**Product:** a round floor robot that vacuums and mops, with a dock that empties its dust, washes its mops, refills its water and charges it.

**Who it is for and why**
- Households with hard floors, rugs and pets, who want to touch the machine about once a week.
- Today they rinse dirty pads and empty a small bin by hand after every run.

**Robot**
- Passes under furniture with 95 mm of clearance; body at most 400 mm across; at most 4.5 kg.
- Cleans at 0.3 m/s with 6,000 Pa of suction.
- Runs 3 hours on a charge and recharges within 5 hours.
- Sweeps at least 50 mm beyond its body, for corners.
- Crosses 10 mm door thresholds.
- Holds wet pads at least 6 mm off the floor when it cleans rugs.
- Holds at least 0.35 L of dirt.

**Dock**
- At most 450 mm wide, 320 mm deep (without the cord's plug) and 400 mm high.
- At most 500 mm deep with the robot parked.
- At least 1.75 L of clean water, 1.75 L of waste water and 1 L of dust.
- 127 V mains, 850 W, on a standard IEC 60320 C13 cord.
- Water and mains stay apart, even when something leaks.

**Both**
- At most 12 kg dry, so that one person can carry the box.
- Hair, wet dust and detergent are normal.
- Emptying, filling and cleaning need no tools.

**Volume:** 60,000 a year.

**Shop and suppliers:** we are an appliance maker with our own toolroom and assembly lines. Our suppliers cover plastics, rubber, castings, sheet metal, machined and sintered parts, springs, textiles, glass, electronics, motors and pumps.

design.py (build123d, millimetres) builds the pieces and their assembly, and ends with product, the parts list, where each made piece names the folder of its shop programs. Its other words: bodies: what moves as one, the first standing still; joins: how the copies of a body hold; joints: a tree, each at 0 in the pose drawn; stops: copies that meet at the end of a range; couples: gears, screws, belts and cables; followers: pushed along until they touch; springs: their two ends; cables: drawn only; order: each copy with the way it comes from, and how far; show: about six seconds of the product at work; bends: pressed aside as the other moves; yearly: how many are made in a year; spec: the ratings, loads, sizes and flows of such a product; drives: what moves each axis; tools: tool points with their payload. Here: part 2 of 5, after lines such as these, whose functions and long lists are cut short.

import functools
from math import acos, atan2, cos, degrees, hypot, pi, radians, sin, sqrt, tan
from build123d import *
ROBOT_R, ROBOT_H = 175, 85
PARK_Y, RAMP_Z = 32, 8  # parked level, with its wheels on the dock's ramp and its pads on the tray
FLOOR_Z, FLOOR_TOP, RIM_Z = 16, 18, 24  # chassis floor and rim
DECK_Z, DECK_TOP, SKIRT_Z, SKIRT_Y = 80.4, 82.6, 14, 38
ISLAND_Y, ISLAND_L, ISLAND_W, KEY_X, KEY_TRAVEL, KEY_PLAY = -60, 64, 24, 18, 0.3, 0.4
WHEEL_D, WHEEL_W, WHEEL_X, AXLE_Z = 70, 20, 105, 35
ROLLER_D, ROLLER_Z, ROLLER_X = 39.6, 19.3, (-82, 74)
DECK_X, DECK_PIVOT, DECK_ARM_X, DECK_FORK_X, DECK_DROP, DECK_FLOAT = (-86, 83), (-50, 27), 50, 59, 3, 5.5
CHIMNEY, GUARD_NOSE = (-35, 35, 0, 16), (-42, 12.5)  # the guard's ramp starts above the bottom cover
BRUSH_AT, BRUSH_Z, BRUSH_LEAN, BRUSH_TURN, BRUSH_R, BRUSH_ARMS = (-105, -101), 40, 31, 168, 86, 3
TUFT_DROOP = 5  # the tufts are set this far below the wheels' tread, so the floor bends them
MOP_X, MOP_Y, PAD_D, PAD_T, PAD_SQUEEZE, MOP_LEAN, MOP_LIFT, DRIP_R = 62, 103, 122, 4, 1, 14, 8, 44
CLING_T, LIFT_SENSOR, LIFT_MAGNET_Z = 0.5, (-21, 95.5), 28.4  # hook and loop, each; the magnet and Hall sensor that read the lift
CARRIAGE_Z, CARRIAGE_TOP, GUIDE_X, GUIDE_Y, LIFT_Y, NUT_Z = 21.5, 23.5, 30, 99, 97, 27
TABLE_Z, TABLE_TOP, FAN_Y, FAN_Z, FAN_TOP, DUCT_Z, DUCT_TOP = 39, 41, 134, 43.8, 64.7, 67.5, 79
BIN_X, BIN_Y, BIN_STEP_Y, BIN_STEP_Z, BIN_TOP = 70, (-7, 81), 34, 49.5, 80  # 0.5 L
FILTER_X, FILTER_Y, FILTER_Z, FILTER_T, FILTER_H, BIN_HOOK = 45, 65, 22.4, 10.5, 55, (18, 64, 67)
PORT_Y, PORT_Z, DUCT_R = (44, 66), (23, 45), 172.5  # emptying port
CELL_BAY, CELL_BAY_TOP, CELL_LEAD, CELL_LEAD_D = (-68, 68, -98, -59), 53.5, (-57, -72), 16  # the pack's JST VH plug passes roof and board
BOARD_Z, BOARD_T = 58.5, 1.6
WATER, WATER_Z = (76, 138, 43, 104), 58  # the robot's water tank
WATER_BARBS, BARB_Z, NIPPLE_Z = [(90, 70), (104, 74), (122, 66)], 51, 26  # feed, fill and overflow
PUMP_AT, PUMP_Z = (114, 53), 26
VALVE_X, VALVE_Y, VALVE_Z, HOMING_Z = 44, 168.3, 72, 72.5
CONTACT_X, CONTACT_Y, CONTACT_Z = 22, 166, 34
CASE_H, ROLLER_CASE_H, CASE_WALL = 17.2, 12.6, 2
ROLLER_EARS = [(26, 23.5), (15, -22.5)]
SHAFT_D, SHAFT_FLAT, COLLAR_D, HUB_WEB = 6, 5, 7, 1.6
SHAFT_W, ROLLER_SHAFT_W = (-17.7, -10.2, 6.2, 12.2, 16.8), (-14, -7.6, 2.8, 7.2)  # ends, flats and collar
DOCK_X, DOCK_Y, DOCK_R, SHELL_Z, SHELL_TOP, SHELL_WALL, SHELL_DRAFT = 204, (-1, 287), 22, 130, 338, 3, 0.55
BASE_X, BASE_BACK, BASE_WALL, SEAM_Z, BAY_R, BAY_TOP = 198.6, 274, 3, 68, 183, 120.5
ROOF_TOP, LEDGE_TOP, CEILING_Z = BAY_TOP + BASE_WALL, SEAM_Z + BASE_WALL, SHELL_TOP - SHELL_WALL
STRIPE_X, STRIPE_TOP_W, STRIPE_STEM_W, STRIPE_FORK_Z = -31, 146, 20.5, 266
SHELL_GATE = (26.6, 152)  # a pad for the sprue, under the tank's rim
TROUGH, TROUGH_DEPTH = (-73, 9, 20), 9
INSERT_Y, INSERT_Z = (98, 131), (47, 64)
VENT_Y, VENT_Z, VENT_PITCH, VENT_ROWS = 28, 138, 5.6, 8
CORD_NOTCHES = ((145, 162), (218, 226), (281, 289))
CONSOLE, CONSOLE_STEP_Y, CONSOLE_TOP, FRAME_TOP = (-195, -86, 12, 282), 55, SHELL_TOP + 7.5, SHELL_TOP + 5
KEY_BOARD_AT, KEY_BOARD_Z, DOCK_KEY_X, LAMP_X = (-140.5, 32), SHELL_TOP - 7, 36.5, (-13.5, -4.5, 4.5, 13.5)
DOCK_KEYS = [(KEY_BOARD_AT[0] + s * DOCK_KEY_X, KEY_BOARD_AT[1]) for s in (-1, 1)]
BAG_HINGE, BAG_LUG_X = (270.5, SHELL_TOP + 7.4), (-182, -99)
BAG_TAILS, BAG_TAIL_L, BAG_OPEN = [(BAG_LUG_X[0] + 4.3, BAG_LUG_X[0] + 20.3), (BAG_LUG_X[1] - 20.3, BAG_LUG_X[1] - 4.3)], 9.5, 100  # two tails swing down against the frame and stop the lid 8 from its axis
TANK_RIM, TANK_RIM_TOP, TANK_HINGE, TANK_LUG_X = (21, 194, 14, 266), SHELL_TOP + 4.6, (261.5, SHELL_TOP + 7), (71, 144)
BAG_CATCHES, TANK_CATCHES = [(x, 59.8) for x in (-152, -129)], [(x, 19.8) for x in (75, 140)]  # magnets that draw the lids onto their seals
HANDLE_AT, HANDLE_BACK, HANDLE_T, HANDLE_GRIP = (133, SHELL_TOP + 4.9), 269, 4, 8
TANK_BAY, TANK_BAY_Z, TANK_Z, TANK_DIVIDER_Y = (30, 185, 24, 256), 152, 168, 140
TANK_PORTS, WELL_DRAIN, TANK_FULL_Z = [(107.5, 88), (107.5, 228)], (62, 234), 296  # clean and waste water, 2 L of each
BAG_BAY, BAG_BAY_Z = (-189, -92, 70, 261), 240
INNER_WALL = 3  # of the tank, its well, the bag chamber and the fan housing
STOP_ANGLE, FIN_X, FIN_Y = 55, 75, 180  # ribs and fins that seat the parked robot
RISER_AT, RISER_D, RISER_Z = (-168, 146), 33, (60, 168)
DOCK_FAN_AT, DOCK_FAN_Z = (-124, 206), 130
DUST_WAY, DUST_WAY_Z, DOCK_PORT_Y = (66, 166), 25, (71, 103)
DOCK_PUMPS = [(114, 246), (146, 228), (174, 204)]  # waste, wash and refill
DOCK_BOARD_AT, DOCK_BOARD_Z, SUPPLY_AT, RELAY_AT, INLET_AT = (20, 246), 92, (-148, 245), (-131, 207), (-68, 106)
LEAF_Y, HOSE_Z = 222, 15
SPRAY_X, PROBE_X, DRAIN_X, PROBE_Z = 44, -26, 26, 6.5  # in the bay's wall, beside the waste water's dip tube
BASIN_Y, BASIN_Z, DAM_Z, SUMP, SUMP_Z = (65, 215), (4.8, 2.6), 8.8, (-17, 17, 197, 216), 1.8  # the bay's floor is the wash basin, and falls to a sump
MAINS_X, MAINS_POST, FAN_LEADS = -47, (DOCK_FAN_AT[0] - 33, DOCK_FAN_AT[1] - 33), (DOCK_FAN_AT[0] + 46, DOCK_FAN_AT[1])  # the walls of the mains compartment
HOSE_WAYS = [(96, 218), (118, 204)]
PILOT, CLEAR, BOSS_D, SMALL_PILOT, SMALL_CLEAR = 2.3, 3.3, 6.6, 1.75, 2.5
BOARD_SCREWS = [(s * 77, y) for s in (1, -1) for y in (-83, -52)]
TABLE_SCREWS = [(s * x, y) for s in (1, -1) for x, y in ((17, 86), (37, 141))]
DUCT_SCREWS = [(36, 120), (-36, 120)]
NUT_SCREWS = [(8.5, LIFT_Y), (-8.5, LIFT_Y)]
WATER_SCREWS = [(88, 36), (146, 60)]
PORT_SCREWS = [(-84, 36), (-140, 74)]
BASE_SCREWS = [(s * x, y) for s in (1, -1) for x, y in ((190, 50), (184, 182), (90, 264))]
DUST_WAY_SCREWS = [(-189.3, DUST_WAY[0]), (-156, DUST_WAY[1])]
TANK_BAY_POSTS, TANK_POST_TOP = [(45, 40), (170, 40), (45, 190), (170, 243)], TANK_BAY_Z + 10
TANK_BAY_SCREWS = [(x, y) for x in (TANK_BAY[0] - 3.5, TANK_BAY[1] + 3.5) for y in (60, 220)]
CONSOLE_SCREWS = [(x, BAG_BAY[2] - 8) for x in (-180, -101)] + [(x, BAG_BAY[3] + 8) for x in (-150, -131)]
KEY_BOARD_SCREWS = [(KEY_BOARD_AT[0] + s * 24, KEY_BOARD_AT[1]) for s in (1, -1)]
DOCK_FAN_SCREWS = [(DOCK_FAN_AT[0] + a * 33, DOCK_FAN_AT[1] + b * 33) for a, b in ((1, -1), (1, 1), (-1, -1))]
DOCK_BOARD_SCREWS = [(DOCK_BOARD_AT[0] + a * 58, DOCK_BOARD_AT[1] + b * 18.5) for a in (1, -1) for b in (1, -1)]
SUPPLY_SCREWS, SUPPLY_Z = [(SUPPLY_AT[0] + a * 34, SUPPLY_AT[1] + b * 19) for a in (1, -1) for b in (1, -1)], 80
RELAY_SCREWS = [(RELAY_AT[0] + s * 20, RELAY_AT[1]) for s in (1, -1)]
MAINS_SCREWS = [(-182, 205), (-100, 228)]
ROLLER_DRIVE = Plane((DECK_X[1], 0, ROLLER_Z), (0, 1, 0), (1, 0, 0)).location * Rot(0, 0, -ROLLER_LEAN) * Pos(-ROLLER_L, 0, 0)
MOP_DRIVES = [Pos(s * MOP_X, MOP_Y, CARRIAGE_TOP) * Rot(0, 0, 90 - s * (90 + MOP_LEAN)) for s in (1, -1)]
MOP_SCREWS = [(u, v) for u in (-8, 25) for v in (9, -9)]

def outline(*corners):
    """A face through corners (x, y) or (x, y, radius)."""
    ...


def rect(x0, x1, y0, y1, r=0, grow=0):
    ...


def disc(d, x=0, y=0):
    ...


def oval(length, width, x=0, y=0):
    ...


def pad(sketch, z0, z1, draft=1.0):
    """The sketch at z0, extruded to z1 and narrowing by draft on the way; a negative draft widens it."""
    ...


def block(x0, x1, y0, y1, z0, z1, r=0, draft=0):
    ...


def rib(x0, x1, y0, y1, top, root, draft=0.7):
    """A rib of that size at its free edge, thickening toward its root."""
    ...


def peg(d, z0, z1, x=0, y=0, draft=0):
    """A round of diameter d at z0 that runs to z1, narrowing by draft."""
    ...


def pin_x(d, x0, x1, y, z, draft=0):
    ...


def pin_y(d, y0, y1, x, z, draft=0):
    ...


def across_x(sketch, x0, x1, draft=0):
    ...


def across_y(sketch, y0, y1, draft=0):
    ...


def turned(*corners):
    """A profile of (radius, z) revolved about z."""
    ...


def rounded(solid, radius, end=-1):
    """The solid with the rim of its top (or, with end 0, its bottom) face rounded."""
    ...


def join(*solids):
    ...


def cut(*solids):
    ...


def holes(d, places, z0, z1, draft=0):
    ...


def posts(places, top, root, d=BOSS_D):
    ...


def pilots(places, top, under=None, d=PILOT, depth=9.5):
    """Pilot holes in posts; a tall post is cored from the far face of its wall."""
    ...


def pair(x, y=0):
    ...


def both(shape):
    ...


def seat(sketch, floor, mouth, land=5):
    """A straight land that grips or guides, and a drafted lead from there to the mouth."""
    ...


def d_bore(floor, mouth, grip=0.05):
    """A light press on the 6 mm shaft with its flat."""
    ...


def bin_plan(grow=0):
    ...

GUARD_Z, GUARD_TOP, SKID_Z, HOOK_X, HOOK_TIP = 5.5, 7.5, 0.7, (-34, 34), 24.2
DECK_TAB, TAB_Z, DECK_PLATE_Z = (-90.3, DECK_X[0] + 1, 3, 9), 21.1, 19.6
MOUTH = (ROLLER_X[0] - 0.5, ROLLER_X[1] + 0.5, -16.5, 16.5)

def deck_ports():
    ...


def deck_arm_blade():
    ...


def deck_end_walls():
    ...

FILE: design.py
def make_roller_deck():
    (x0, x1), (pivot_y, pivot_z) = DECK_X, DECK_PIVOT
    arch = lambda r: (disc(2 * r, 0, ROLLER_Z) & rect(-30, 30, ROLLER_Z, 60)) + outline((-r, ROLLER_Z), (-r - 0.2, GUARD_TOP), (r + 0.2, GUARD_TOP), (r, ROLLER_Z))
    plate = outline((-25, GUARD_TOP), (-25.2, DECK_PLATE_Z), (-35, DECK_PLATE_Z), (-34.8, 25), (-21, 32), (-5, 39), (5, 49), (14, 49), (24.5, 20), (25, GUARD_TOP))
    arm = across_x(outline((-25, 9), (-25.2, DECK_PLATE_Z - 0.2), (-40, DECK_PLATE_Z - 0.2), (pivot_y - 3.5, pivot_z), (pivot_y - 3, pivot_z + 3), (-18, pivot_z + 3), (-18, 9)), 40, 60) & deck_arm_blade()
    (idle_end, drive_end), face = deck_end_walls(), ROLLER_CASE_H - CASE_WALL
    with BuildPart() as deck:
        join(across_x(arch(22.3), x0, x1) & idle_end, block(x0, x1, -25, 25, GUARD_TOP, GUARD_TOP + 2), across_x(plate, 70, x1) & drive_end,
             *both(arm), *both(pin_x(4.4, DECK_ARM_X, DECK_FORK_X + 2.5, *DECK_PIVOT)), *both(pin_x(5.6, DECK_ARM_X, DECK_FORK_X - 3.6, *DECK_PIVOT)),
             pad(rect(*CHIMNEY, 2, 1.8), 30, 55, 0.7), block(*DECK_TAB, TAB_Z, TAB_Z + 3), block(x0 - 0.3, *DECK_TAB[1:], TAB_Z, GUARD_TOP, draft=0.6))
        cut(across_x(arch(20.3), x0, x1) & block(x0 + 1.6, x1 - 4, -30, 30, GUARD_TOP, 60, draft=0.6), pad(rect(*CHIMNEY, 2), 29, 56, 0.7))
        cut(across_x(outline((-2.7, GUARD_TOP), (-2.55, ROLLER_Z + 4), (2.55, ROLLER_Z + 4), (2.7, GUARD_TOP)), x0 - 0.2, x0 + 3), *deck_ports()["+X"])
        join(*[ROLLER_DRIVE * p for p in posts(ROLLER_EARS, face, 0, 4.8)])
        cut(*[ROLLER_DRIVE * p for p in pilots(ROLLER_EARS, face, d=SMALL_PILOT, depth=face + 1.5)])
    return deck.part


def guard_blank():
    plan = rect(DECK_X[0] - 0.6, DECK_X[1] - 0.2, GUARD_NOSE[0], 27, 2)
    return pad(plan, GUARD_TOP, GUARD_Z, 4), pad(plan, GUARD_TOP, FLOOR_Z, 1)


def guard_underside():
    """The ramp that leads a threshold under the mouth."""
    (nose_y, nose_z), heel = GUARD_NOSE, -28.6
    return [(nose_y - 2, nose_z + 1), (heel, GUARD_Z)]


def make_roller_guard():
    hook = outline((HOOK_TIP, GUARD_TOP), (HOOK_TIP, GUARD_TOP + 2.5), (25.6, GUARD_TOP + 5.4), (26.4, GUARD_TOP + 5.4), (26.5, GUARD_TOP))
    (nose, heel), (lower, upper), thick = guard_underside(), guard_blank(), GUARD_TOP - GUARD_Z
    side = outline(nose, heel, (30, GUARD_Z), (30, GUARD_TOP), (heel[0], GUARD_TOP), (nose[0], nose[1] + thick))
    skid = across_x(outline((-23, GUARD_Z), (-9, SKID_Z, 10), (17, SKID_Z, 4), (23, GUARD_Z)), -2, 2) & block(-1, 1, -30, 30, GUARD_Z, 0, draft=1)
    with BuildPart() as guard:
        join((lower + upper) & across_x(side, -100, 100), *[Pos(x, 0) * skid for x in (MOUTH[0] - 1.6, MOUTH[1] + 1.6)])  # the skids ride on the floor and close the mouth's ends
        cut(block(*MOUTH, GUARD_Z, GUARD_TOP, 1))
        join(*[Pos(x, 0) * Rot(0, 0, turn) * across_x(hook, -5, 5) for x in HOOK_X for turn in (0, 180)])
        cut(*[block(x - 24, x + 24, s * 23.2, s * 25.25, GUARD_Z, GUARD_TOP + 2.05, draft=1) for x in HOOK_X for s in (1, -1)], *[block(x - 24, x + 24, -28.2, -27, GUARD_Z, GUARD_TOP) for x in HOOK_X])  # each hook stands on a strip that springs
    return guard.part


def make_squeegee():
    """It wipes the floor behind the mouth, and turns what the roller flicks back up the chimney."""
    y = MOUTH[3]
    with BuildPart() as lip:
        join(pad(outline((y, GUARD_Z), (y + 6, GUARD_Z), (y + 6, GUARD_Z - 1.2), (y + 1.4, GUARD_Z - 1.2), (y - 0.4, 0), (y - 1.2, 0)), 0, MOUTH[1] - MOUTH[0], 0))
    return lip.part


ROLLER_LENGTH = ROLLER_X[1] - ROLLER_X[0]
HEXAGON = lambda flats: outline(*[(flats / sqrt(3) * cos(k * pi / 3), flats / sqrt(3) * sin(k * pi / 3)) for k in range(6)])


def core_ports():
    socket = [pin_x(16, ROLLER_X[1], ROLLER_X[1] + 40, 0, 0), across_x(HEXAGON(12.3), ROLLER_X[1], ROLLER_X[1] - 9, 0.6)]
    return {"+X": socket, "-X": [pin_x(15.91, ROLLER_X[0] + 5, ROLLER_X[0] - 40, 0, 0), pin_x(15, ROLLER_X[0] + 5, ROLLER_X[1] - 11, 0, 0, 0.52)]}


def make_roller_core():
    with BuildPart() as core:
        join(pin_x(20, *ROLLER_X, 0, 0))
        cut(*[p for ports in core_ports().values() for p in ports])
    return core.part


def make_roller_sleeve():
    fin = outline((11, -1), (ROLLER_D / 2 - 0.1, -0.6), (ROLLER_D / 2 - 0.1, 0.6), (11, 1))
    with BuildPart() as sleeve:
        join(peg(24, 0, ROLLER_LENGTH), *[Rot(0, 0, a) * pad(fin, 0, ROLLER_LENGTH, 0) for a in range(30, 390, 60)])
        cut(peg(19.5, 0, ROLLER_LENGTH))  # stretched onto the core
    return sleeve.part


def make_roller_dog():
    """Tapered, so that the roller tilts out of the deck without a tool."""
    floor = ROLLER_SHAFT_W[0] - ROLLER_SHAFT_W[1]
    with BuildPart() as dog:
        join(pad(HEXAGON(12), 0, -4, 0), pad(HEXAGON(12), -4, floor - HUB_WEB, 14))
        cut(d_bore(floor, 0), peg(2.8, floor - HUB_WEB, floor))
    return dog.part


def make_roller_cap():
    """The hair guard, with the spigot of the idle bearing and a tongue for the deck's slot."""
    with BuildPart() as cap:
        join(peg(28, 0, 1.2), peg(10, 1.2, 1.6), peg(7.96, 1.6, 6.6), block(-2.45, 2.45, GUARD_TOP - ROLLER_Z, 3.95, 0, -2.3))
        cut(peg(4.4, 6.6, 0.6, draft=1), block(-15, 15, -15, GUARD_TOP - ROLLER_Z, -1, 2))
    return cap.part


def make_brush_hub():
    """It slides onto the shaft's flat, and a magnet under the shaft's end holds it, so it pulls off by hand."""
    floor, top = BRUSH_Z + SHAFT_W[0], BRUSH_Z + SHAFT_W[1] - 0.1
    with BuildPart() as hub:
        join(turned((0, 6), (13, 6), (12.6, 9, 1.5), (5.2, 9.4), (5, top), (0, top)), *[Rot(0, 0, k * 360 / BRUSH_ARMS) * pad(outline((11, -3.5), (58, -2.4, 1), (58, 2.4, 1), (11, 3.5)), 6, 8.6) for k in range(BRUSH_ARMS)])
        cut(Rot(0, 0, 180 - BRUSH_LEAN - BRUSH_TURN) * d_bore(floor, 31, grip=-0.1), seat(disc(6.1), floor, 6, 2.5), *[Rot(0, 0, k * 360 / BRUSH_ARMS) * block(48, 59, -1.3, 1.3, 7, 9) for k in range(BRUSH_ARMS)])
    return hub.part


def make_bristle_tuft():
    side = outline((48, 7), (58.4, 7), (75, 1.6 - TUFT_DROOP, 20), (BRUSH_R, -TUFT_DROOP), (BRUSH_R, 1.2 - TUFT_DROOP), (75, 3.3 - TUFT_DROOP, 20), (58.4, 8.6), (48, 8.6))
    with BuildPart() as tuft:
        join(pad(outline((48, -1.3), (58.4, -1.3), (62, -2.2), (72, -2.8), (BRUSH_R, -7), (BRUSH_R, 7), (72, 2.8), (62, 2.2), (58.4, 1.3), (48, 1.3)), -10, 10, 0) & across_y(side, -8, 8))
        cut(*[Pos(72, k * 0.9) * Rot(0, 0, k * 7) * block(2, 16, -0.15, 0.15, -10, 10) for k in (-1.5, -0.5, 0.5, 1.5)])
    return tuft.part


# ---- Robot: mops, air and water
def make_mop_carriage():
    """A channel across the robot, which runs on as a cradle round each motor."""
    flats, guides, top = [Pos(0, 0, -CARRIAGE_TOP) * place for place in MOP_DRIVES], pair(GUIDE_X, GUIDE_Y), TABLE_Z - MOP_LIFT - 0.4
    cradle = lambda grow: rect(-14.5, 40, -16, 16, 3, grow)
    with BuildPart() as carriage:
        join(block(-52, 52, 91, 107, CARRIAGE_Z, CARRIAGE_TOP), *[pad(rect(-52, 52, y, y + 1.5), CARRIAGE_TOP, top, 0.6) for y in (91, 105.5)])
        join(*[place * pad(cradle(2) & rect(-20, 31, -20, 20), CARRIAGE_Z, top, 0.6) for place in flats])
        cut(*[place * pad(cradle(0.4), CARRIAGE_TOP, top + 1, -0.6) for place in flats])
        join(*holes(8.4, guides, CARRIAGE_TOP, TABLE_Z, 0.7), peg(11, CARRIAGE_TOP, NUT_Z, 0, LIFT_Y, 1), pad(oval(22, 4.8, 0, LIFT_Y), CARRIAGE_TOP, NUT_Z), *both(rib(5, 27, LIFT_Y + 1, LIFT_Y + 2.6, NUT_Z, CARRIAGE_TOP)),
             *both(rib(12, 18, LIFT_Y + 1.1, LIFT_Y + 2.5, TABLE_Z - MOP_LIFT, NUT_Z - 0.5)), peg(6.8, CARRIAGE_TOP, top - 0.2, *LIFT_SENSOR, 1))
        cut(*[seat(disc(4.2, x, y), TABLE_Z, CARRIAGE_Z, 2.8) for x, y in guides], seat(disc(7.2, 0, LIFT_Y), NUT_Z, CARRIAGE_Z, 1.5), *holes(SMALL_PILOT - 0.05, NUT_SCREWS, NUT_Z, CARRIAGE_Z, -0.55),
            *[place * h for place in flats for h in holes(3.4, MOP_SCREWS, CARRIAGE_Z, CARRIAGE_TOP) + [peg(12.5, CARRIAGE_Z, CARRIAGE_TOP)]], peg(4.1, LIFT_MAGNET_Z, top, *LIFT_SENSOR), peg(3.6, CARRIAGE_Z, LIFT_MAGNET_Z - 1.5, *LIFT_SENSOR, 1))
    return carriage.part


def make_mop_disc():
    with BuildPart() as plate:
        join(peg(PAD_D - 8, PAD_T, PAD_T + 2, draft=10), peg(11, PAD_T + 2, 19.5, draft=1), *[pad(disc(2 * r + 1.2) - disc(2 * r - 1.2), PAD_T + 2, PAD_T + 3.4, 3) for r in (DRIP_R - 5, DRIP_R + 5)])  # the rings are the water's gutter
        cut(pad(disc(6.1) & rect(-4, 2.55, -4, 4), 12.5, 20, 0), peg(6.1, 9.5, 12.5) & block(-4, 2.55, -4, 4, 9, 13), peg(4.1, 7.5, 10), peg(4, PAD_T, 6.3), *[Rot(0, 0, a) * peg(5, PAD_T, 7, DRIP_R) for a in range(0, 360, 30)])
    return plate.part


def make_mop_pad():
    """Microfibre pile, sewn to its backing of loop."""
    with BuildPart() as cloth:
        join(peg(PAD_D, 0, PAD_T + PAD_SQUEEZE - 2 * CLING_T))
        cut(peg(24, 0, PAD_T + PAD_SQUEEZE))
    return cloth.part


def make_fan_table():
    with BuildPart() as table:
        join(pad(outline((-26, 83, 3), (26, 83, 3), (41, 95, 6), (41, 150, 6), (20, 166, 6), (-20, 166, 6), (-41, 150, 6), (-41, 95, 6)), TABLE_Z, TABLE_TOP), *posts(DUCT_SCREWS, DUCT_Z, TABLE_TOP), pad(disc(59.6, 0, FAN_Y) - disc(56.6, 0, FAN_Y), TABLE_TOP, TABLE_TOP + 2, 2),
             block(30.1, 31.7, FAN_Y + 12, FAN_Y + 21, TABLE_TOP, FAN_Z + 4, draft=0.7), block(1, 5.9, FAN_Y + 30.2, FAN_Y + 31.8, TABLE_TOP, FAN_Z + 4, draft=0.7))  # two ribs key the fan's outlet
        cut(peg(36, TABLE_Z, TABLE_TOP, 0, FAN_Y), *holes(CLEAR, TABLE_SCREWS, TABLE_Z, TABLE_TOP), *pilots(DUCT_SCREWS, DUCT_Z, TABLE_Z), *holes(10, [(s * GUIDE_X, GUIDE_Y) for s in (1, -1)], TABLE_Z, TABLE_TOP),
            peg(4.4, TABLE_Z, TABLE_TOP, 0, LIFT_Y), *holes(1.8, [(s * 4.5, LIFT_Y) for s in (1, -1)], TABLE_Z, TABLE_TOP))
    return table.part


def make_fan_ring():
    with BuildPart() as ring:
        join(peg(56, 0, 4))
        cut(peg(38, 0, 4))
    return ring.part


AIR_WINDOW, DUCT_Y = (-36, 36, 69.5, 76), (82.85, 160)


def air_duct_ports():
    return {"-Y": [across_y(rect(*AIR_WINDOW, 1), 87, 40)]}


def air_duct_plan(grow=0):
    front, back = DUCT_Y[0] - grow, DUCT_Y[1] + grow
    return outline((-42 - grow, front, 3 + grow), (42 + grow, front, 3 + grow), (42 + grow, back, 26 + grow), (-42 - grow, back, 26 + grow))


def make_air_duct():
    with BuildPart() as duct:
        join(pad(air_duct_plan(), DUCT_TOP, DUCT_Z))
        cut(pad(air_duct_plan(-1.6), DUCT_TOP, DUCT_Z + 1.5), peg(30, DUCT_Z, 70, 0, FAN_Y), *holes(CLEAR, DUCT_SCREWS, DUCT_Z, 70), *air_duct_ports()["-Y"])
    return duct.part


def make_duct_seal():
    """Stuck under the upper housing, it closes the air duct."""
    with BuildPart() as seal:
        join(pad(Pos(0, 1.5) * air_duct_plan(1.5), 0, 2, 0))
    return seal.part


def make_air_seal():
    with BuildPart() as seal:
        join(block(-40, 40, -6.25, 6.25, 0, 3, 2))
        cut(block(AIR_WINDOW[0], AIR_WINDOW[1], -3.25, 3.25, 0, 3, 1))
    return seal.part


def bin_ports():
    (y0, y1), (z0, z1), (hook_y, tip, catch) = PORT_Y, PORT_Z, BIN_HOOK
    right, left = both(across_x(rect(hook_y - 5, hook_y + 5, tip, catch, 0, 0.2), BIN_X - 1, 120))  # blind notches for the lid's latches
    port, flap_seat = across_x(rect(y0 + 1, y1 - 1, z0 + 1, z1 - 3, 3), 4 - BIN_X, -120), across_x(rect(y0 - 0.8, y1 + 0.8, z0 - 1.3, z1 + 0.3, 2), 1.4 - BIN_X, -120)
    return {"+Y": [across_y(rect(*AIR_WINDOW, 1), 78, 130)], "-X": [port, flap_seat, left], "+X": [right]}


def bin_body(wall):
    low = BIN_STEP_Z + wall
    return pad(bin_plan(-wall), BIN_TOP, FLOOR_TOP + wall, 0.7) - block(-90, 90, -20, BIN_STEP_Y + wall, low, 0, draft=-0.7)


INLET = (CHIMNEY[0] - 2.5, CHIMNEY[1] + 2.5, CHIMNEY[2] - 4.4, CHIMNEY[3] + 3.6)


def make_dust_bin():
    x, front, back = FILTER_X + 3, FILTER_Y - 0.8, FILTER_Y + FILTER_T + 0.8
    rails = [rect(x, x + 1.5, front - 1.6, BIN_Y[1]) + rect(x - 5.5, x + 1, front - 1.6, front), rect(x - 6.5, x - 5.3, back, BIN_Y[1])]
    with BuildPart() as tub:
        join(bin_body(0))
        cut(bin_body(1.8))
        join(*[side for rail in rails for side in both(pad(rail, BIN_TOP, FLOOR_TOP + 1, -0.55) & bin_body(0.9))], block(INLET[0], INLET[1], INLET[3] + 0.1, INLET[3] + 1.7, BIN_STEP_Z + 1, 60, draft=1))  # the filter's rails, and a weir behind the inlet
        cut(block(*INLET, BIN_STEP_Z - 1, BIN_STEP_Z + 2, 2), *[p for ports in bin_ports().values() for p in ports])
    return tub.part


def latch_blank(half=8):
    return block(BIN_X - 10, BIN_X + 10, BIN_HOOK[0] - half, BIN_HOOK[0] + half, BIN_TOP, BIN_HOOK[1] - 6, draft=0.6)


def latch_window():
    """The steel that forms a latch's catch comes through the lid here."""
    y, _, catch = BIN_HOOK
    return block(BIN_X - 1, BIN_X + 0.3, y - 5.2, y + 5.2, catch, BIN_TOP + 2, draft=-0.55)


def make_bin_lid():
    """A fingertip under the lip of each latch springs it off the bin."""
    grips, (y, tip, catch), inner, outer = pair(30, 36), BIN_HOOK, BIN_X + 0.1, BIN_X + 1.9
    lip = bin_plan(-1.9) - bin_plan(-3.3) - rect(-FILTER_X - 5, FILTER_X + 5, FILTER_Y, 90)
    arm = across_y(outline((inner, BIN_TOP), (inner + 0.2, tip), (outer + 1.2, tip - 4), (outer + 2.4, tip - 4), (outer + 2.4, tip - 3), (outer, tip + 0.6), (outer - 0.2, BIN_TOP)), 0, 40) & latch_blank()
    barb = across_y(outline((BIN_X - 0.75, catch), (BIN_X - 0.75, catch - 0.5), (inner + 0.3, tip), (inner + 0.3, catch)), y - 5, y + 5)
    with BuildPart() as lid:
        join(pad(bin_plan() + rect(0.2 - outer, outer - 0.2, y - 8, y + 8), BIN_TOP, BIN_TOP + 2), pad(lip, BIN_TOP, BIN_TOP - 1.8, 0.8), *holes(24, grips, BIN_TOP, 70, 2), *both(arm), *both(barb))
        cut(*holes(20.6, grips, BIN_TOP + 2, 71.7, 2), *both(latch_window()))  # with two finger wells
    return lid.part


def make_inlet_seal():
    with BuildPart() as seal:
        join(pad(rect(*INLET, 2, 2.4), 0, 1, 0))
        cut(pad(rect(*CHIMNEY, 2, 1.2), 0, 1, 0))  # its lip wipes the chimney
    return seal.part


def make_bin_flap():
    with BuildPart() as flap:
        join(block(-11.5, 11.5, -23, 0, 0, 1, 2))
    return flap.part


def duct_skin():
    ends = peg(2 * DUCT_R, FLOOR_TOP, 60, draft=0.6) & block(-180, 0.5 - BIN_X, 0, 100, FLOOR_TOP, 60, draft=0.6)
    return block(-190, -60, PORT_Y[0] - 3, PORT_Y[1] + 3, FLOOR_TOP, PORT_Z[1] + 2.6, draft=1) & ends


def make_emptying_duct():
    y0, y1 = PORT_Y
    with BuildPart() as duct:
        join(duct_skin(), *[pad(Pos(x, y + (0.5 if y < y0 else -0.5)) * rect(-5.1, 5.1, -5.6, 5.6, 2), FLOOR_TOP, PUMP_Z + 2) for x, y in PORT_SCREWS])  # two caps sit on the chassis's posts
        cut(block(-200, -50, y0 - 1.4, y1 + 1.4, FLOOR_TOP, PORT_Z[1] + 1, draft=1), *holes(CLEAR, PORT_SCREWS, PUMP_Z, PUMP_Z + 2), *posts(PORT_SCREWS, PUMP_Z, FLOOR_TOP, BOSS_D + 0.4))
    return duct.part

def make_water_tank():
    with BuildPart() as tank:
        join(pad(rect(*WATER, 14), WATER_Z + 2, 79.4))
        cut(pad(rect(*WATER, 14, -1.5), WATER_Z + 2, 77.9))
    return tank.part


def make_water_tank_floor():
    with BuildPart() as floor:
        join(pad(rect(*WATER, 14), WATER_Z, WATER_Z + 2, 0), *[pad(Pos(x, y) * Rot(0, 0, 180 if x > WATER[1] else 90) * Pos(4, 0) * oval(15, 7), WATER_Z, WATER_Z + 2, 0) for x, y in WATER_SCREWS],
             pad(rect(*WATER, 14, -1.6) - rect(*WATER, 14, -2.8), WATER_Z + 2, WATER_Z + 3.5, 2), *holes(3.2, WATER_BARBS, BARB_Z, WATER_Z, -1), peg(4.4, 76.5, WATER_Z + 2, *WATER_BARBS[2], -0.6))  # the standpipe is vent and overflow
        cut(*holes(CLEAR, WATER_SCREWS, WATER_Z, WATER_Z + 2), *holes(1.7, WATER_BARBS, BARB_Z, WATER_Z + 2, -0.55), peg(2, WATER_Z + 2, 77, *WATER_BARBS[2], -0.55))
    return floor.part


def bent_strip(points, width, thick, radius):
    """A strip with its width along x, bent at the points (y, z) of its middle line."""
    line = Wire.make_polygon(points, close=False)
    line = line.fillet_2d(radius + thick / 2, [v for v in line.vertices() if all(hypot(v.X - p[0], v.Y - p[1]) > 0.01 for p in (points[0], points[-1]))])
    left, right = (line.offset_2d(thick / 2, side=side, closed=False) for side in (Side.LEFT, Side.RIGHT))
    ends = [min((right @ 0, right @ 1), key=lambda p: (p - left @ k).length) for k in (0, 1)]
    return across_x(Face(Wire([*left.edges(), *right.edges(), Edge.make_line(left @ 0, ends[0]), Edge.make_line(left @ 1, ends[1])])), -width / 2, width / 2)


CONTACT_T, CONTACT_W, CONTACT_BEND, CONTACT_LINE = 0.4, 10, 0.5, [(-4, 0.2), (7.8, 0.2), (7.8, -13)]


def make_charging_contact():
    with BuildPart() as contact:
        join(bent_strip(CONTACT_LINE, CONTACT_W, CONTACT_T, CONTACT_BEND))
        cut(peg(SMALL_CLEAR, -1, 1))
    return contact.part


def make_main_board():
    """It stays clear of the scan deck's ears; its tongue carries the computer module."""
    side = [(22, -13, 2), (22, -46, 2), (82, -46, 2), (82, -89, 2), (50, -89, 2), (42, -100, 2)]
    with BuildPart() as board:
        join(pad(outline(*side, *[(-x, y, r) for x, y, r in side[::-1]]), 0, BOARD_T, 0))
        cut(*holes(3.2, BOARD_SCREWS, 0, BOARD_T), peg(CELL_LEAD_D, 0, BOARD_T, *CELL_LEAD))
    return board.part


# ---- Dock: base
def bay(grow=0):
    """The robot's bay, open to the front."""
    r = BAY_R + grow
    return Face(Wire([Edge.make_three_point_arc((r, PARK_Y), (0, PARK_Y + r), (-r, PARK_Y)), Edge.make_line((-r, PARK_Y), (-r, -60)), Edge.make_line((-r, -60), (r, -60)), Edge.make_line((r, -60), (r, PARK_Y))]))


def bay_y(x):
    return PARK_Y + sqrt(BAY_R ** 2 - x ** 2)


def basin_z(y):
    return BASIN_Z[0] + (BASIN_Z[1] - BASIN_Z[0]) * (y - BASIN_Y[0]) / (BASIN_Y[1] - BASIN_Y[0])


def base_plan(grow=0, front=-30):
    x, back, front = BASE_X + grow, BASE_BACK + grow, front - grow
    return outline((-x, front, 18 + grow), (x, front, 18 + grow), (x, back, 7 + grow), (-x, back, 7 + grow))


def lower_base_ports():
    insert = [across_x(rect(*INSERT_Y, *INSERT_Z, 2), BASE_X - 1.8, 260)]
    return {"+X": insert, "-X": [p.mirror(Plane.YZ) for p in insert], "-Y": [pin_y(6.1, 220, -60, x, HOSE_Z) for x in (SPRAY_X, -SPRAY_X, 0, PROBE_X, DRAIN_X)]}


def foot(inset):
    """The side of the lower base, with its flared foot."""
    return across_x(outline((-2 + inset, -1), (-1.8 + inset, 9.5 - inset), (31.5 + inset, 13.5 - inset, 17 + inset), (35 + inset, 75), (300, 75), (300, -1)), -220, 220)


def lower_base_hollow(wall=BASE_WALL):
    return (pad(base_plan(-wall), 0, SEAM_Z - wall, 0.6) & foot(wall)) - pad(bay(wall), SEAM_Z, -1, 0.6)


def dock_port_notch():
    return block(-190, -155, *DOCK_PORT_Y, SEAM_Z, DUST_WAY_Z + 2, draft=0.6) & peg(2 * (BAY_R + BASE_WALL + 0.6), SEAM_Z, 0, 0, PARK_Y, 0.6)


def make_lower_base():
    ramp = outline((-2, 0), (-1.9, 2.5), (24, RAMP_Z, 30), (59, RAMP_Z), (61, DAM_Z, 1), (64, DAM_Z, 1), (BASIN_Y[0], BASIN_Z[0]), (230, basin_z(230)), (230, 0))
    under_ramp = outline((9, 0), (9.2, 2.3), (24, RAMP_Z - BASE_WALL), (61.6, RAMP_Z - BASE_WALL), (62, basin_z(62) - BASE_WALL), (150, basin_z(150) - BASE_WALL), (150.2, 0))
    studs = [peg(3, 2.2 + (y + 2) * 0.15, 3.7 + (y + 2) * 0.21, x + row % 2 * 3.5, y, 5) for row, y in enumerate((2, 6, 10, 14)) for x in range(100, 174, 7)]
    guide = outline((134, 18), (WHEEL_X + WHEEL_W + 1, 28), (WHEEL_X + WHEEL_W + 1, 58), (128, 58), (128, 28.7), (135.6, 19.2))
    leaves, tracks = [(s * CONTACT_X, LEAF_Y) for s in (1, -1)], [s * (WHEEL_X + k * 10) for s in (1, -1) for k in range(3)]
    hollow = lower_base_hollow()
    with BuildPart() as base:
        join(pad(base_plan(), 0, SEAM_Z, 0.6) & foot(0))
        cut(pad(bay(), SEAM_Z, -1, 0.6) - across_x(ramp, -200, 200), hollow, across_x(under_ramp, -200, 200) & pad(bay(-0.8), 0, 10))
        cut(block(*SUMP, SUMP_Z, DAM_Z, 2, -1) & pad(bay(), SEAM_Z, -1, 0.6))
        cut(block(-210, 210, 36, 280, SEAM_Z - 0.6, SEAM_Z) - pad(base_plan(-1.3), SEAM_Z - 0.6, SEAM_Z, 0))  # the seam's shadow line
        join(*[rib(x - 0.8, x + 0.8, 9, 151, 0, RAMP_Z - 2) & across_x(under_ramp, -200, 200) for x in tracks + [0]], *[side for stud in studs for side in both(stud)])  # the studs are the ramp's tread
        # flared guides centre the tyres, two chocks square them, and a V of two ribs stops the robot's tail
        join(*both(pad(guide, RAMP_Z + 4, RAMP_Z - 2.4, -1)), *both(across_x(outline((16, RAMP_Z - 2.4), (21.4, RAMP_Z + 1.7, 2), (28, RAMP_Z - 0.2), (28, RAMP_Z - 2)), WHEEL_X - 2, WHEEL_X + WHEEL_W + 2)),
             *both(Pos(0, PARK_Y) * Rot(0, 0, STOP_ANGLE) * block(-1.2, 1.2, ROBOT_R - 0.15, BAY_R + 1.5, BASE_WALL, 30, draft=0.6)))
        # the dust way from the port to the riser, and the bosses under the ledge
        join(*[rib(-203, -120, y - 0.8, y + 0.8, DUST_WAY_Z, SEAM_Z - 1) & lower_base_hollow(1) for y in DUST_WAY], *posts(DUST_WAY_SCREWS, DUST_WAY_Z, SEAM_Z - 1),
             *posts(BASE_SCREWS + leaves, SEAM_Z - 11.5, SEAM_Z - 1, 6.2))
        cut(*pilots(BASE_SCREWS + leaves, SEAM_Z), *pilots(DUST_WAY_SCREWS, DUST_WAY_Z, SEAM_Z), peg(RISER_D + 0.1, SEAM_Z - 3, SEAM_Z, *RISER_AT), *holes(16, HOSE_WAYS, SEAM_Z - 3, SEAM_Z), dock_port_notch(),
            *[block(x - 5.3, x + 5.3, 208, y + 9, SEAM_Z - LEAF_T, SEAM_Z) for x, y in leaves], *[p for ports in lower_base_ports().values() for p in ports])
    return base.part


def make_dust_way_floor():
    section = (base_plan(-BASE_WALL - 0.5) - bay(BASE_WALL - 0.3)) & rect(-210, -100, DUST_WAY_SCREWS[0][1] - 4, DUST_WAY_SCREWS[1][1] + 4)
    with BuildPart() as floor:
        join(pad(section, DUST_WAY_Z - 2, DUST_WAY_Z, 0))
        cut(*holes(CLEAR, DUST_WAY_SCREWS, DUST_WAY_Z - 2, DUST_WAY_Z))
    return floor.part


def port_seal_face():
    """The robot's skirt, less what it squeezes the foam as it parks."""
    return peg(2 * (ROBOT_R - 3.2), SKIRT_Z + RAMP_Z, 80, 0, PARK_Y, 0.6)


def make_port_seal():
    with BuildPart() as seal:
        join(dock_port_notch() - port_seal_face())
        cut(across_x(rect(*[y + PARK_Y for y in PORT_Y], *[z + RAMP_Z for z in PORT_Z], 3), -200, -150))
    return seal.part


def make_side_insert():
    long, high = INSERT_Y[1] - INSERT_Y[0], INSERT_Z[1] - INSERT_Z[0]
    with BuildPart() as insert:
        join(pad(rect(-long / 2, long / 2, -high / 2, high / 2, 2, -0.15), -1.2, 0, 1))
    return insert.part


NOZZLE_Z, BEACON_Z = VALVE_Z + RAMP_Z, HOMING_Z + RAMP_Z  # level with the parked robot's valve and receivers


def upper_base_ports():
    inlet = across_y(rect(INLET_AT[0] - 13.75, INLET_AT[0] + 13.75, INLET_AT[1] - 16, INLET_AT[1] + 16, 2), BASE_BACK - 4, 340)
    return {"+Y": [inlet], "-Y": [pin_y(10.1, 215, -60, VALVE_X, NOZZLE_Z), across_y(rect(-12, 12, BEACON_Z - 5, BEACON_Z + 5, 2, 0.06), 220, -60)]}


def brow(inset):
    """The side of the upper base, which sweeps forward under the shell."""
    return across_x(outline((35 + inset, 60), (30.5 + inset, BAY_TOP - 1 + inset, 13 + inset), (0, BAY_TOP + 3 + inset), (0, 140), (300, 140), (300, 60)), -220, 220)


def upper_base_hollow(wall=BASE_WALL):
    return (pad(base_plan(0.1 - wall, 5), SHELL_Z, SEAM_Z + wall, 0.6) & brow(wall)) - pad(bay(wall), SEAM_Z - 1, BAY_TOP + wall, 0.6)


def make_upper_base():
    floor = lambda x, y: ROOF_TOP if hypot(x, max(y - PARK_Y, 0)) < BAY_R - 4 else LEDGE_TOP
    tall = [(TANK_BAY_POSTS, TANK_POST_TOP), (MAINS_SCREWS, ROOF_TOP), (DOCK_FAN_SCREWS, DOCK_FAN_Z), (DOCK_BOARD_SCREWS, DOCK_BOARD_Z), (SUPPLY_SCREWS, SUPPLY_Z), (RELAY_SCREWS, SUPPLY_Z)]
    leaves, low = [(s * CONTACT_X, LEAF_Y) for s in (1, -1)], RAMP_Z + ROBOT_H - 0.9
    wedge = outline((FIN_Y + 30, low), (FIN_Y, low), (FIN_Y - 30, low + 30 * tan(radians(25))), (FIN_Y - 36, BAY_TOP + 1), (FIN_Y + 30, BAY_TOP + 1))
    fin = across_x(wedge, FIN_X - 3, FIN_X + 3) & block(FIN_X - 1, FIN_X + 1, 0, 260, low, BAY_TOP + 1, draft=-0.6) & pad(bay(1), SEAM_Z, BAY_TOP + 1, 0.6)
    rim = lambda inset: rect(-DOCK_X, DOCK_X, *DOCK_Y, DOCK_R, -inset)
    spoke = lambda turn, long: Pos(*MAINS_POST) * Rot(0, 0, turn) * rib(0, long, -0.8, 0.8, ROOF_TOP, LEDGE_TOP - 1, 0.55)  # from a post of the fan to the side wall and to the bay's
    partitions = [spoke(180, 42), spoke(-42, 27), rib(MAINS_X - 0.8, MAINS_X + 0.8, 205, BASE_BACK, ROOF_TOP, LEDGE_TOP - 1, 0.55) - block(-60, -40, 232, 242, 106, SHELL_Z, draft=-1)]
    with BuildPart() as base:
        join(pad(base_plan(0.1, 5), SHELL_Z, SEAM_Z, 0.6) & brow(0), pad(rim(1), SHELL_Z, SHELL_Z - 2.5, 2))  # the shell stands on this flange
        cut(pad(bay(), SEAM_Z - 1, BAY_TOP, 0.6), upper_base_hollow(), *[block(x - 7, x + 7, BASE_BACK + 1.6, BASE_BACK + 6.2, SHELL_Z - 2.5, SHELL_Z, 2) for k in range(27, 172, 18) for x in (k, -k)])  # the fan's air leaves by slots at the rear
        join(pad(rim(SHELL_WALL + 0.25) - rim(SHELL_WALL + 2), SHELL_Z, SHELL_Z + 3), *[wall & upper_base_hollow(1) for wall in partitions])  # the lip locates the shell; the notch takes the low-voltage leads
        join(*both(fin))  # they press the robot's tail down, since its caster hangs clear of the ramp
        join(*[p for places, top in tall for x, y in places for p in posts([(x, y)], top, floor(x, y) - 1, BOSS_D if top - floor(x, y) < 40 else 7.6)], *holes(35, DOCK_PUMPS, LEDGE_TOP + 20, LEDGE_TOP - 1, -1),
             rib(-104, -102.6, 224, BASE_BACK - 2, 108, LEDGE_TOP - 1))
        cut(*[p for places, top in tall for x, y in places for p in (pilots([(x, y)], top, floor(x, y) - BASE_WALL) if top - floor(x, y) < 40 else pilots([(x, y)], top) + [peg(4.6, top - 11, SEAM_Z - 1, x, y, -0.6)])],
            *holes(31, DOCK_PUMPS, LEDGE_TOP, LEDGE_TOP + 21, -0.7), *holes(CLEAR, BASE_SCREWS + leaves, SEAM_Z, LEDGE_TOP), *holes(16, HOSE_WAYS, SEAM_Z, LEDGE_TOP), *holes(3, [(x, y + 6.5) for x, y in leaves], SEAM_Z, LEDGE_TOP),
            peg(RISER_D + 0.6, SEAM_Z, LEDGE_TOP, *RISER_AT), *[p for ports in upper_base_ports().values() for p in ports])
    return base.part


def make_mains_cover():
    (x, y), left, right, back = MAINS_POST, BASE_WALL + 0.7 - BASE_X, MAINS_X + 1.5, BASE_BACK - BASE_WALL - 0.7
    plan = outline((left, y - 6.5, 4), (x - 1, y - 6.5), (x + 24, y - 29), (right, y - 29), (right, back, 4), (left, back, 4))
    with BuildPart() as cover:
        join(pad(plan - bay(-1), ROOF_TOP, ROOF_TOP + 2), peg(13.6, ROOF_TOP + 2, DOCK_FAN_Z - 0.3, *FAN_LEADS, 1))
        cut(*holes(CLEAR, MAINS_SCREWS, ROOF_TOP, ROOF_TOP + 2), *holes(8.4, DOCK_FAN_SCREWS[1:], ROOF_TOP, ROOF_TOP + 2), peg(10, ROOF_TOP, DOCK_FAN_Z, *FAN_LEADS, 1))
    return cover.part


TRAY_T, TRAY_TOP, STRAINER_LEGS = 1.4, RAMP_Z - 0.2, [leg for x, y in ((3.5, 1.2), (9.5, 1.2), (11.8, 6), (11.8, 11)) for leg in pair(x, SUMP[2] + 4 + y)]
LEAF_T, LEAF_W, LEAF_BEND = 0.3, 9, 1.5
LEAF_ROOT, LEAF_DROP, LEAF_LEAN = (-11.5, -5), 27, 10  # the leaf's arm leans from its root toward the robot
LEAF_FREE = 12  # preload: the arm is bent so many degrees further than it sits, and follows the robot's contact for over 5 mm
LEAF_KNEE = (LEAF_ROOT[0] - LEAF_DROP * tan(radians(LEAF_LEAN)), LEAF_ROOT[1] - LEAF_DROP)
LEAF_LINE = [(8, -LEAF_T / 2), (LEAF_ROOT[0], -LEAF_T / 2), LEAF_ROOT, LEAF_KNEE, (-12, -38)]


def make_spring_contact():
    """The leaf as it sits, pressed back through LEAF_FREE by the parked robot."""
    with BuildPart() as leaf:
        join(bent_strip(LEAF_LINE, LEAF_W, LEAF_T, LEAF_BEND))
        cut(peg(CLEAR, -1, 1))
    return leaf.part


def tray_plan(grow=0):
    return disc(2 * (BAY_R - 1.2 + grow), 0, PARK_Y) & rect(-130 - grow, 130 + grow, BASIN_Y[0] + 1 - grow, 260, 8 + grow)


def tray_blank():
    return pad(tray_plan() & rect(-140, 140, 0, SUMP[2]), TRAY_TOP, 0)


def make_wash_tray():
    """It lies in the basin and is open at the rear. Each jet runs up a gutter under its pad."""
    over = lambda rise: across_x(outline((60, basin_z(60) + rise), (200, basin_z(200) + rise), (200, 12), (60, 12)), -140, 140)
    scrubbers = [side for a in (-100, -50, 0, 50) for side in both(Pos(MOP_X, MOP_Y + PARK_Y) * Rot(0, 0, a) * block(14, 54, -0.8, 0.8, SUMP_Z, RAMP_Z, draft=1))]
    gutter = rect(SPRAY_X - 4.6, SPRAY_X + 4.6, 110, SUMP[2] - 0.5) - rect(SPRAY_X - 3, SPRAY_X + 3, 111.6, 200)
    with BuildPart() as tray:
        join(tray_blank() & over(0))
        cut(pad(tray_plan(-1.8), RAMP_Z, 0) & over(TRAY_T))
        join(*[ridge & over(0.5) for ridge in (*scrubbers, *both(pad(gutter, SUMP_Z, TRAY_TOP - 0.2)), block(-6, 6, BASIN_Y[0] + 1.6, 180, SUMP_Z, RAMP_Z - 0.4, draft=1))])  # the tail ball runs on the middle rib
        cut(block(-4.4, 4.4, BASIN_Y[0] + 3.4, 178.4, SUMP_Z, RAMP_Z - 2, draft=1))
    return tray.part


def strainer_plan(grow=0):
    """A U round the dip tube, with its ends at the bay's wall."""
    return rect(-13, 13, SUMP[2] + 4, 230, 3, grow) & rect(-20, 20, 0, bay_y(15) - 0.9)


def make_strainer():
    with BuildPart() as strainer:
        join(pad(strainer_plan(1.6) - strainer_plan(-2.6), RAMP_Z, RAMP_Z + 1.6), *holes(2.4, STRAINER_LEGS, RAMP_Z, SUMP_Z, 1))
    return strainer.part


def make_strainer_mesh():  # bought; its weave isn't drawn
    return bought([pad(strainer_plan(0.3) - strainer_plan(), SUMP_Z, RAMP_Z, 0)])


# ---- Dock: shell and lids
STRIPE_PLACE = Pos(STRIPE_X, DOCK_Y[0], SHELL_Z) * Rot(90 - SHELL_DRAFT, 0, 0)


def stripe_outline(grow=0, over=0):
    high, fork, wide, stem = SHELL_TOP - SHELL_Z - 0.6, STRIPE_FORK_Z - SHELL_Z, STRIPE_TOP_W / 2 + grow, STRIPE_STEM_W / 2 + grow
    side = [(stem, -over), (stem, fork, 42), (wide - 10, high - 1.6 - grow, 14), (wide, high - 1.6 - grow), (wide, high + over)]
    return outline(*side, *[(-c[0], *c[1:]) for c in side[::-1]])


def shell_ports():
    vents = [pin_x(2.6, 4 - DOCK_X, -260, VENT_Y + (k + row % 2 / 2) * VENT_PITCH, VENT_Z + row * VENT_PITCH) for row in range(VENT_ROWS) for k in range(VENT_ROWS)]
    recess = STRIPE_PLACE * pad(stripe_outline(0.15, 2), -1, 6, 0)
    skin = pad(rect(-DOCK_X, DOCK_X, *DOCK_Y, DOCK_R, -1.2), SHELL_Z, SHELL_TOP, SHELL_DRAFT)
    notches = [g for z0, z1 in CORD_NOTCHES for g in both(across_y(rect(DOCK_X - 24, 230, z0, z1, 3), DOCK_Y[1] - 14, 340) - skin)]  # they take the cord round the rear corners
    return {"-X": vents, "-Y": [recess], "+Y": notches}


def trough(wall):
    tool = pad(rect(TROUGH[0], TROUGH[1], TROUGH[2], 340, 18, wall * 0.32), SHELL_TOP - wall, SHELL_TOP - wall - TROUGH_DEPTH, 55)
    return rounded(tool, 4.5 + wall * 0.3, 0)


def make_dock_shell():
    kerb = (CONSOLE[1] + 0.6, CONSOLE[1] + 10.6, CONSOLE_STEP_Y, 185)
    with BuildPart() as shell:
        join(rounded(pad(rect(-DOCK_X, DOCK_X, *DOCK_Y, DOCK_R), SHELL_Z, SHELL_TOP, SHELL_DRAFT), 1.5), block(*kerb, SHELL_TOP, SHELL_TOP + 2.5, 3, 25), peg(6.6, SHELL_TOP, SHELL_TOP + 2.5, *SHELL_GATE, 5))
        cut(trough(0), pad(rect(-DOCK_X, DOCK_X, *DOCK_Y, DOCK_R, -SHELL_WALL), SHELL_Z, SHELL_TOP - SHELL_WALL, SHELL_DRAFT) - trough(SHELL_WALL), pad(rect(*kerb, 3.5, -2.5), SHELL_TOP - 3.2, SHELL_TOP - 0.5, 20), peg(3.6, CEILING_Z, SHELL_TOP - 0.3, *SHELL_GATE, 5))
        cut(block(*TANK_BAY, CEILING_Z, SHELL_TOP, 20), pad(rect(*BAG_BAY, 8, 2.3), CEILING_Z, SHELL_TOP, 0), Pos(*KEY_BOARD_AT) * block(-47, 47, -13.5, 13.5, CEILING_Z, SHELL_TOP, 3), *holes(CLEAR, TANK_BAY_SCREWS + CONSOLE_SCREWS, CEILING_Z, SHELL_TOP),
            *[block(x0 - 0.6, x1 + 0.6, BAG_HINGE[0] - 5, BAG_HINGE[0] + 8, CEILING_Z, SHELL_TOP, 1) for x0, x1 in BAG_TAILS])
        cut(*[p for ports in shell_ports().values() for p in ports])
    return shell.part


def make_stripe():
    with BuildPart() as stripe:
        join(pad(stripe_outline(), 0, 1, 0))
    return stripe.part


def console_ports():
    left, right = BAG_LUG_X
    return {"-X": [pin_x(1.98, left + 4.5, -250, *BAG_HINGE)], "+X": [pin_x(1.98, right - 4.5, -40, *BAG_HINGE)]}


def make_control_strip():
    """The control strip runs on as the frame of the bag lid."""
    (x0, x1, y0, y1), (hinge_y, hinge_z) = CONSOLE, BAG_HINGE
    front = lambda grow: outline((x0 - grow, y0 - grow, 12 + grow), (x1 + grow, y0 - grow, 12 + grow), (x1 + grow, CONSOLE_STEP_Y + grow), (x0 - grow, CONSOLE_STEP_Y + grow))
    lug = disc(4.4, hinge_y, hinge_z) + outline((hinge_y - 2.2, hinge_z), (hinge_y - 2.3, FRAME_TOP - 1), (hinge_y + 2.3, FRAME_TOP - 1), (hinge_y + 2.2, hinge_z))
    back, turn = lambda grow: rect(*CONSOLE, 12, grow) & rect(x0, x1, hinge_y + 2.9 - grow, y1), radians(BAG_OPEN - 90)
    stop_y = hinge_y - 2.2 / cos(turn) - (hinge_z - SHELL_TOP) * tan(turn)  # where the open lid's tails meet the frame
    with BuildPart() as strip:
        join(pad(rect(*CONSOLE, 12), SHELL_TOP, FRAME_TOP, 2), rounded(pad(front(-0.18), FRAME_TOP, CONSOLE_TOP, 2), 1), rounded(pad(back(-0.18), FRAME_TOP, hinge_z + 2.2, 2), 0.8), *[across_x(lug, x - 4, x + 4) for x in BAG_LUG_X])
        cut(pad(rect(*CONSOLE, 12, -1.8) - rect(*BAG_BAY, 8, 3.9) - rect(x0, x1, BAG_BAY[2] + 2, BAG_BAY[3] - 2), SHELL_TOP, FRAME_TOP - 1.8, 1), pad(front(-2.2), FRAME_TOP - 2, CONSOLE_TOP - 1.8, 1), pad(rect(*BAG_BAY, 8, 2.3), SHELL_TOP, FRAME_TOP, -1))
        cut(pad(back(-2.2), FRAME_TOP - 2, hinge_z + 0.4, 1))
        join(*[block(a - 2, b + 2, BAG_BAY[3] + 3, y1 - 1, SHELL_TOP, FRAME_TOP - 1, draft=-1) for a, b in BAG_TAILS], *[block(a - 2, b + 2, hinge_y + 4, y1 - 1, FRAME_TOP - 1, hinge_z + 1, draft=-1) & pad(back(-1), FRAME_TOP - 1, hinge_z + 1, 0) for a, b in BAG_TAILS])
        cut(*[block(a - 0.3, b + 0.3, stop_y, hinge_y + BAG_TAIL_L + 0.5, SHELL_TOP, hinge_z + 3, draft=-0.6) for a, b in BAG_TAILS])
        join(*holes(8.6, CONSOLE_SCREWS, SHELL_TOP, FRAME_TOP - 1, -1), *posts(KEY_BOARD_SCREWS, KEY_BOARD_Z + BOARD_T, CONSOLE_TOP - 1, 5), *posts(BAG_CATCHES, FRAME_TOP - 3.4, FRAME_TOP - 1, 7.4))
        cut(*holes(5.9, CONSOLE_SCREWS, SHELL_TOP + 2, FRAME_TOP, -1), *holes(CLEAR, CONSOLE_SCREWS, SHELL_TOP, FRAME_TOP), *pilots(KEY_BOARD_SCREWS, KEY_BOARD_Z + BOARD_T, CONSOLE_TOP, SMALL_PILOT, 10.9), *holes(13.4, DOCK_KEYS, FRAME_TOP, CONSOLE_TOP), *holes(5.1, BAG_CATCHES, FRAME_TOP - 2, FRAME_TOP),
            *holes(1.6, [(KEY_BOARD_AT[0] + x, KEY_BOARD_AT[1]) for x in LAMP_X], FRAME_TOP, CONSOLE_TOP), *[p for ports in console_ports().values() for p in ports])  # four lamps shine through
    return strip.part


def make_dock_key():
    with BuildPart() as key:
        join(turned((0, 0), (1.8, 0), (1.9, 4.6), (7.6, 4.6), (7.6, 6.1 - KEY_PLAY), (6.5, 6.1 - KEY_PLAY), (6.4, 8.1, 0.5), (0, 8.1)))
    return key.part


def bag_lid_ports():
    left, right = BAG_LUG_X
    return {"-X": [pin_x(2.2, left + 11.5, -250, *BAG_HINGE)], "+X": [pin_x(2.2, right - 11.5, -40, *BAG_HINGE)]}


def make_bag_lid():
    (x0, x1, _, _), (hinge_y, hinge_z), front = CONSOLE, BAG_HINGE, CONSOLE_STEP_Y + 0.8
    low, top = hinge_z - 2.2, hinge_z + 2.2
    with BuildPart() as lid:
        join(rounded(block(x0, x1, front, hinge_y + 10, low, top, 2, 2), 1) & across_x(rect(0, hinge_y, low, top) + disc(4.4, hinge_y, hinge_z), -210, -80))
        join(*[block(a + 0.1, b - 0.1, hinge_y - 1, hinge_y + BAG_TAIL_L, hinge_z, end, draft=1) for a, b in BAG_TAILS for end in (low, top)])
        cut(block(x0 + 2, x1 - 2, front + 2, hinge_y - 5.6, low, top - 2, 1, 1), *[block(x - 4.3, x + 4.3, hinge_y - 3.6, hinge_y + 5, low, top, draft=-1) for x in BAG_LUG_X], *[p for ports in bag_lid_ports().values() for p in ports])
        join(*posts(BAG_CATCHES, low, top - 1, 7.2), *[rib(BAG_BAY[0] + 3.6, BAG_BAY[1] - 3.6, y - 0.6, y + 0.6, low - 6, top - 1) for y in range(88, 250, 26)])  # the ribs bear the suction
        cut(*holes(5.1, BAG_CATCHES, low, low + 2))
    return lid.part


def make_bag_lid_seal():
    with BuildPart() as seal:
        join(pad(rect(*BAG_BAY, 8, 2.2) - rect(*BAG_BAY, 8, -2.8), 0, 4, 0))
    return seal.part


def tank_ports():
    left, right = TANK_LUG_X
    grooves = lambda end: [block(x, end, y - 8, y + 8, TANK_Z - 9.3, TANK_Z - 6.7) - peg(12.2, TANK_Z - 10, TANK_Z, x, y) for x, y in TANK_PORTS]  # for O-rings 12 x 2
    return {"-X": [pin_x(1.98, left + 1, -20, *TANK_HINGE), pin_x(2.96, TANK_RIM[0] + 6, -20, *HANDLE_AT), *grooves(-20)], "+X": [pin_x(1.98, right - 1, 240, *TANK_HINGE), pin_x(2.96, TANK_RIM[1] - 6, 240, *HANDLE_AT), *grooves(240)]}


def tank_body(wall):
    return pad(rect(*TANK_BAY, 20, -1 - wall), TANK_RIM_TOP, TANK_Z + wall, 0.55)


def make_tank():
    """One carrier for two waters: clean in front, waste behind."""
    (hinge_y, hinge_z), (handle_y, _) = TANK_HINGE, HANDLE_AT
    lug = disc(4.4, hinge_y, hinge_z) + outline((hinge_y - 2.2, hinge_z), (hinge_y - 2.3, TANK_RIM_TOP - 1), (hinge_y + 2.3, TANK_RIM_TOP - 1), (hinge_y + 2.2, hinge_z))
    with BuildPart() as tank:
        join(pad(rect(*TANK_RIM, 22), SHELL_TOP, TANK_RIM_TOP))
        cut(pad(rect(*TANK_RIM, 22, -2), SHELL_TOP, TANK_RIM_TOP - 2))
        join(tank_body(0), *posts(TANK_CATCHES, TANK_RIM_TOP - 3.4, TANK_RIM_TOP - 1, 7.6), *[across_x(lug, x - 8, x + 8) for x in TANK_LUG_X], *[block(x, x + s * 7, handle_y - 3.6, handle_y + 3.6, SHELL_TOP + 1.4, SHELL_TOP + 8.5, draft=1) for x, s in ((TANK_RIM[0] + 0.1, 1), (TANK_RIM[1] - 0.1, -1))])
        cut(tank_body(INNER_WALL) - rib(0, 220, TANK_DIVIDER_Y - 0.6, TANK_DIVIDER_Y + 0.6, TANK_RIM_TOP, TANK_Z, 0.51))
        join(*holes(14, TANK_PORTS, TANK_Z + 1, TANK_Z + 10, 1), *holes(14.8, TANK_PORTS, TANK_Z, TANK_Z - 10.4, 1), *holes(14.4, TANK_PORTS, TANK_Z - 10.4, TANK_Z - 12, 35),
             rib(TANK_PORTS[0][0] - 0.6, TANK_PORTS[0][0] + 0.6, TANK_DIVIDER_Y - 5, TANK_DIVIDER_Y, TANK_FULL_Z, TANK_Z + 1, 0.51))  # the rib's top is the clean water's MAX mark
        cut(*holes(10.1, TANK_PORTS, TANK_Z + 1, TANK_Z + 11), *holes(5.1, TANK_CATCHES, TANK_RIM_TOP - 2, TANK_RIM_TOP), *holes(7.6, TANK_PORTS, TANK_Z - 13, TANK_Z + 2, -0.6), *[p for ports in tank_ports().values() for p in ports])
    return tank.part


def tank_lid_ports():
    left, right = TANK_LUG_X
    return {"-X": [pin_x(2.2, left - 7, -20, *TANK_HINGE)], "+X": [pin_x(2.2, right + 7, 240, *TANK_HINGE)]}


def make_tank_lid():
    (x0, x1, y0, _), (hinge_y, hinge_z), (handle_y, _), mid = TANK_RIM, TANK_HINGE, HANDLE_AT, sum(TANK_RIM[:2]) / 2
    low, top, plan = hinge_z - 2.2, hinge_z + 2.2, lambda grow: rect(x0, x1, y0, hinge_y - 3, 22, grow)
    knuckle = rect(hinge_y - 5, hinge_y, low, top - 0.01) + disc(4.38, hinge_y, hinge_z)
    with BuildPart() as lid:
        join(rounded(pad(plan(0), low, top, 2), 1.2), block(mid - 20, mid + 20, y0 - 2, y0 + 2, low, top - 0.4, 1, 2), block(mid - 20, mid + 20, y0 - 2, y0 - 0.2, low, SHELL_TOP + 1.4, 0.8, 1), *[across_x(knuckle, x + s * 8.3, x + s * 14.3) for x, s in zip(TANK_LUG_X, (-1, 1))])
        cut(pad(plan(-2.2) - rect(0, x0 + 9.5, handle_y - 6.4, handle_y + 6.4) - rect(x1 - 9.5, 220, handle_y - 6.4, handle_y + 6.4), low, top - 2), peg(2, low, top, 48, 116),  # the hole vents the clean water
            *[block(x - s, x + s * 7.6, handle_y - 4.4, handle_y + 4.4, low, top, draft=-1) for x, s in ((x0, 1), (x1, -1))], *[p for ports in tank_lid_ports().values() for p in ports])
        join(*posts(TANK_CATCHES, low, top - 1, 7.6))
        cut(*holes(5.1, TANK_CATCHES, low, low + 2))
    return lid.part


def make_tank_seal():  # keeps the waste water from slopping out, and lets its air out by a gap near the handle, which stays high when the tank is carried
    x0, x1, y0, y1 = TANK_BAY[0] + 2.2, TANK_BAY[1] - 2.2, TANK_DIVIDER_Y, TANK_BAY[3] - 2.2
    loop = lambda grow: outline((x0 - grow, y0 - grow, 4 + grow), (x1 + grow, y0 - grow, 4 + grow), (x1 + grow, y1 + grow, 17.8 + grow), (x0 - grow, y1 + grow, 17.8 + grow))
    with BuildPart() as seal:
        join(pad(loop(2) - loop(-3) - rect(x1 - 5, x1 + 5, y0 + 6, y0 + 11), 0, 4, 0))
    return seal.part


def handle_ports():
    return {"-X": [pin_x(3.2, TANK_RIM[0] + 1, -20, *HANDLE_AT)], "+X": [pin_x(3.2, TANK_RIM[1] - 1, 240, *HANDLE_AT)]}
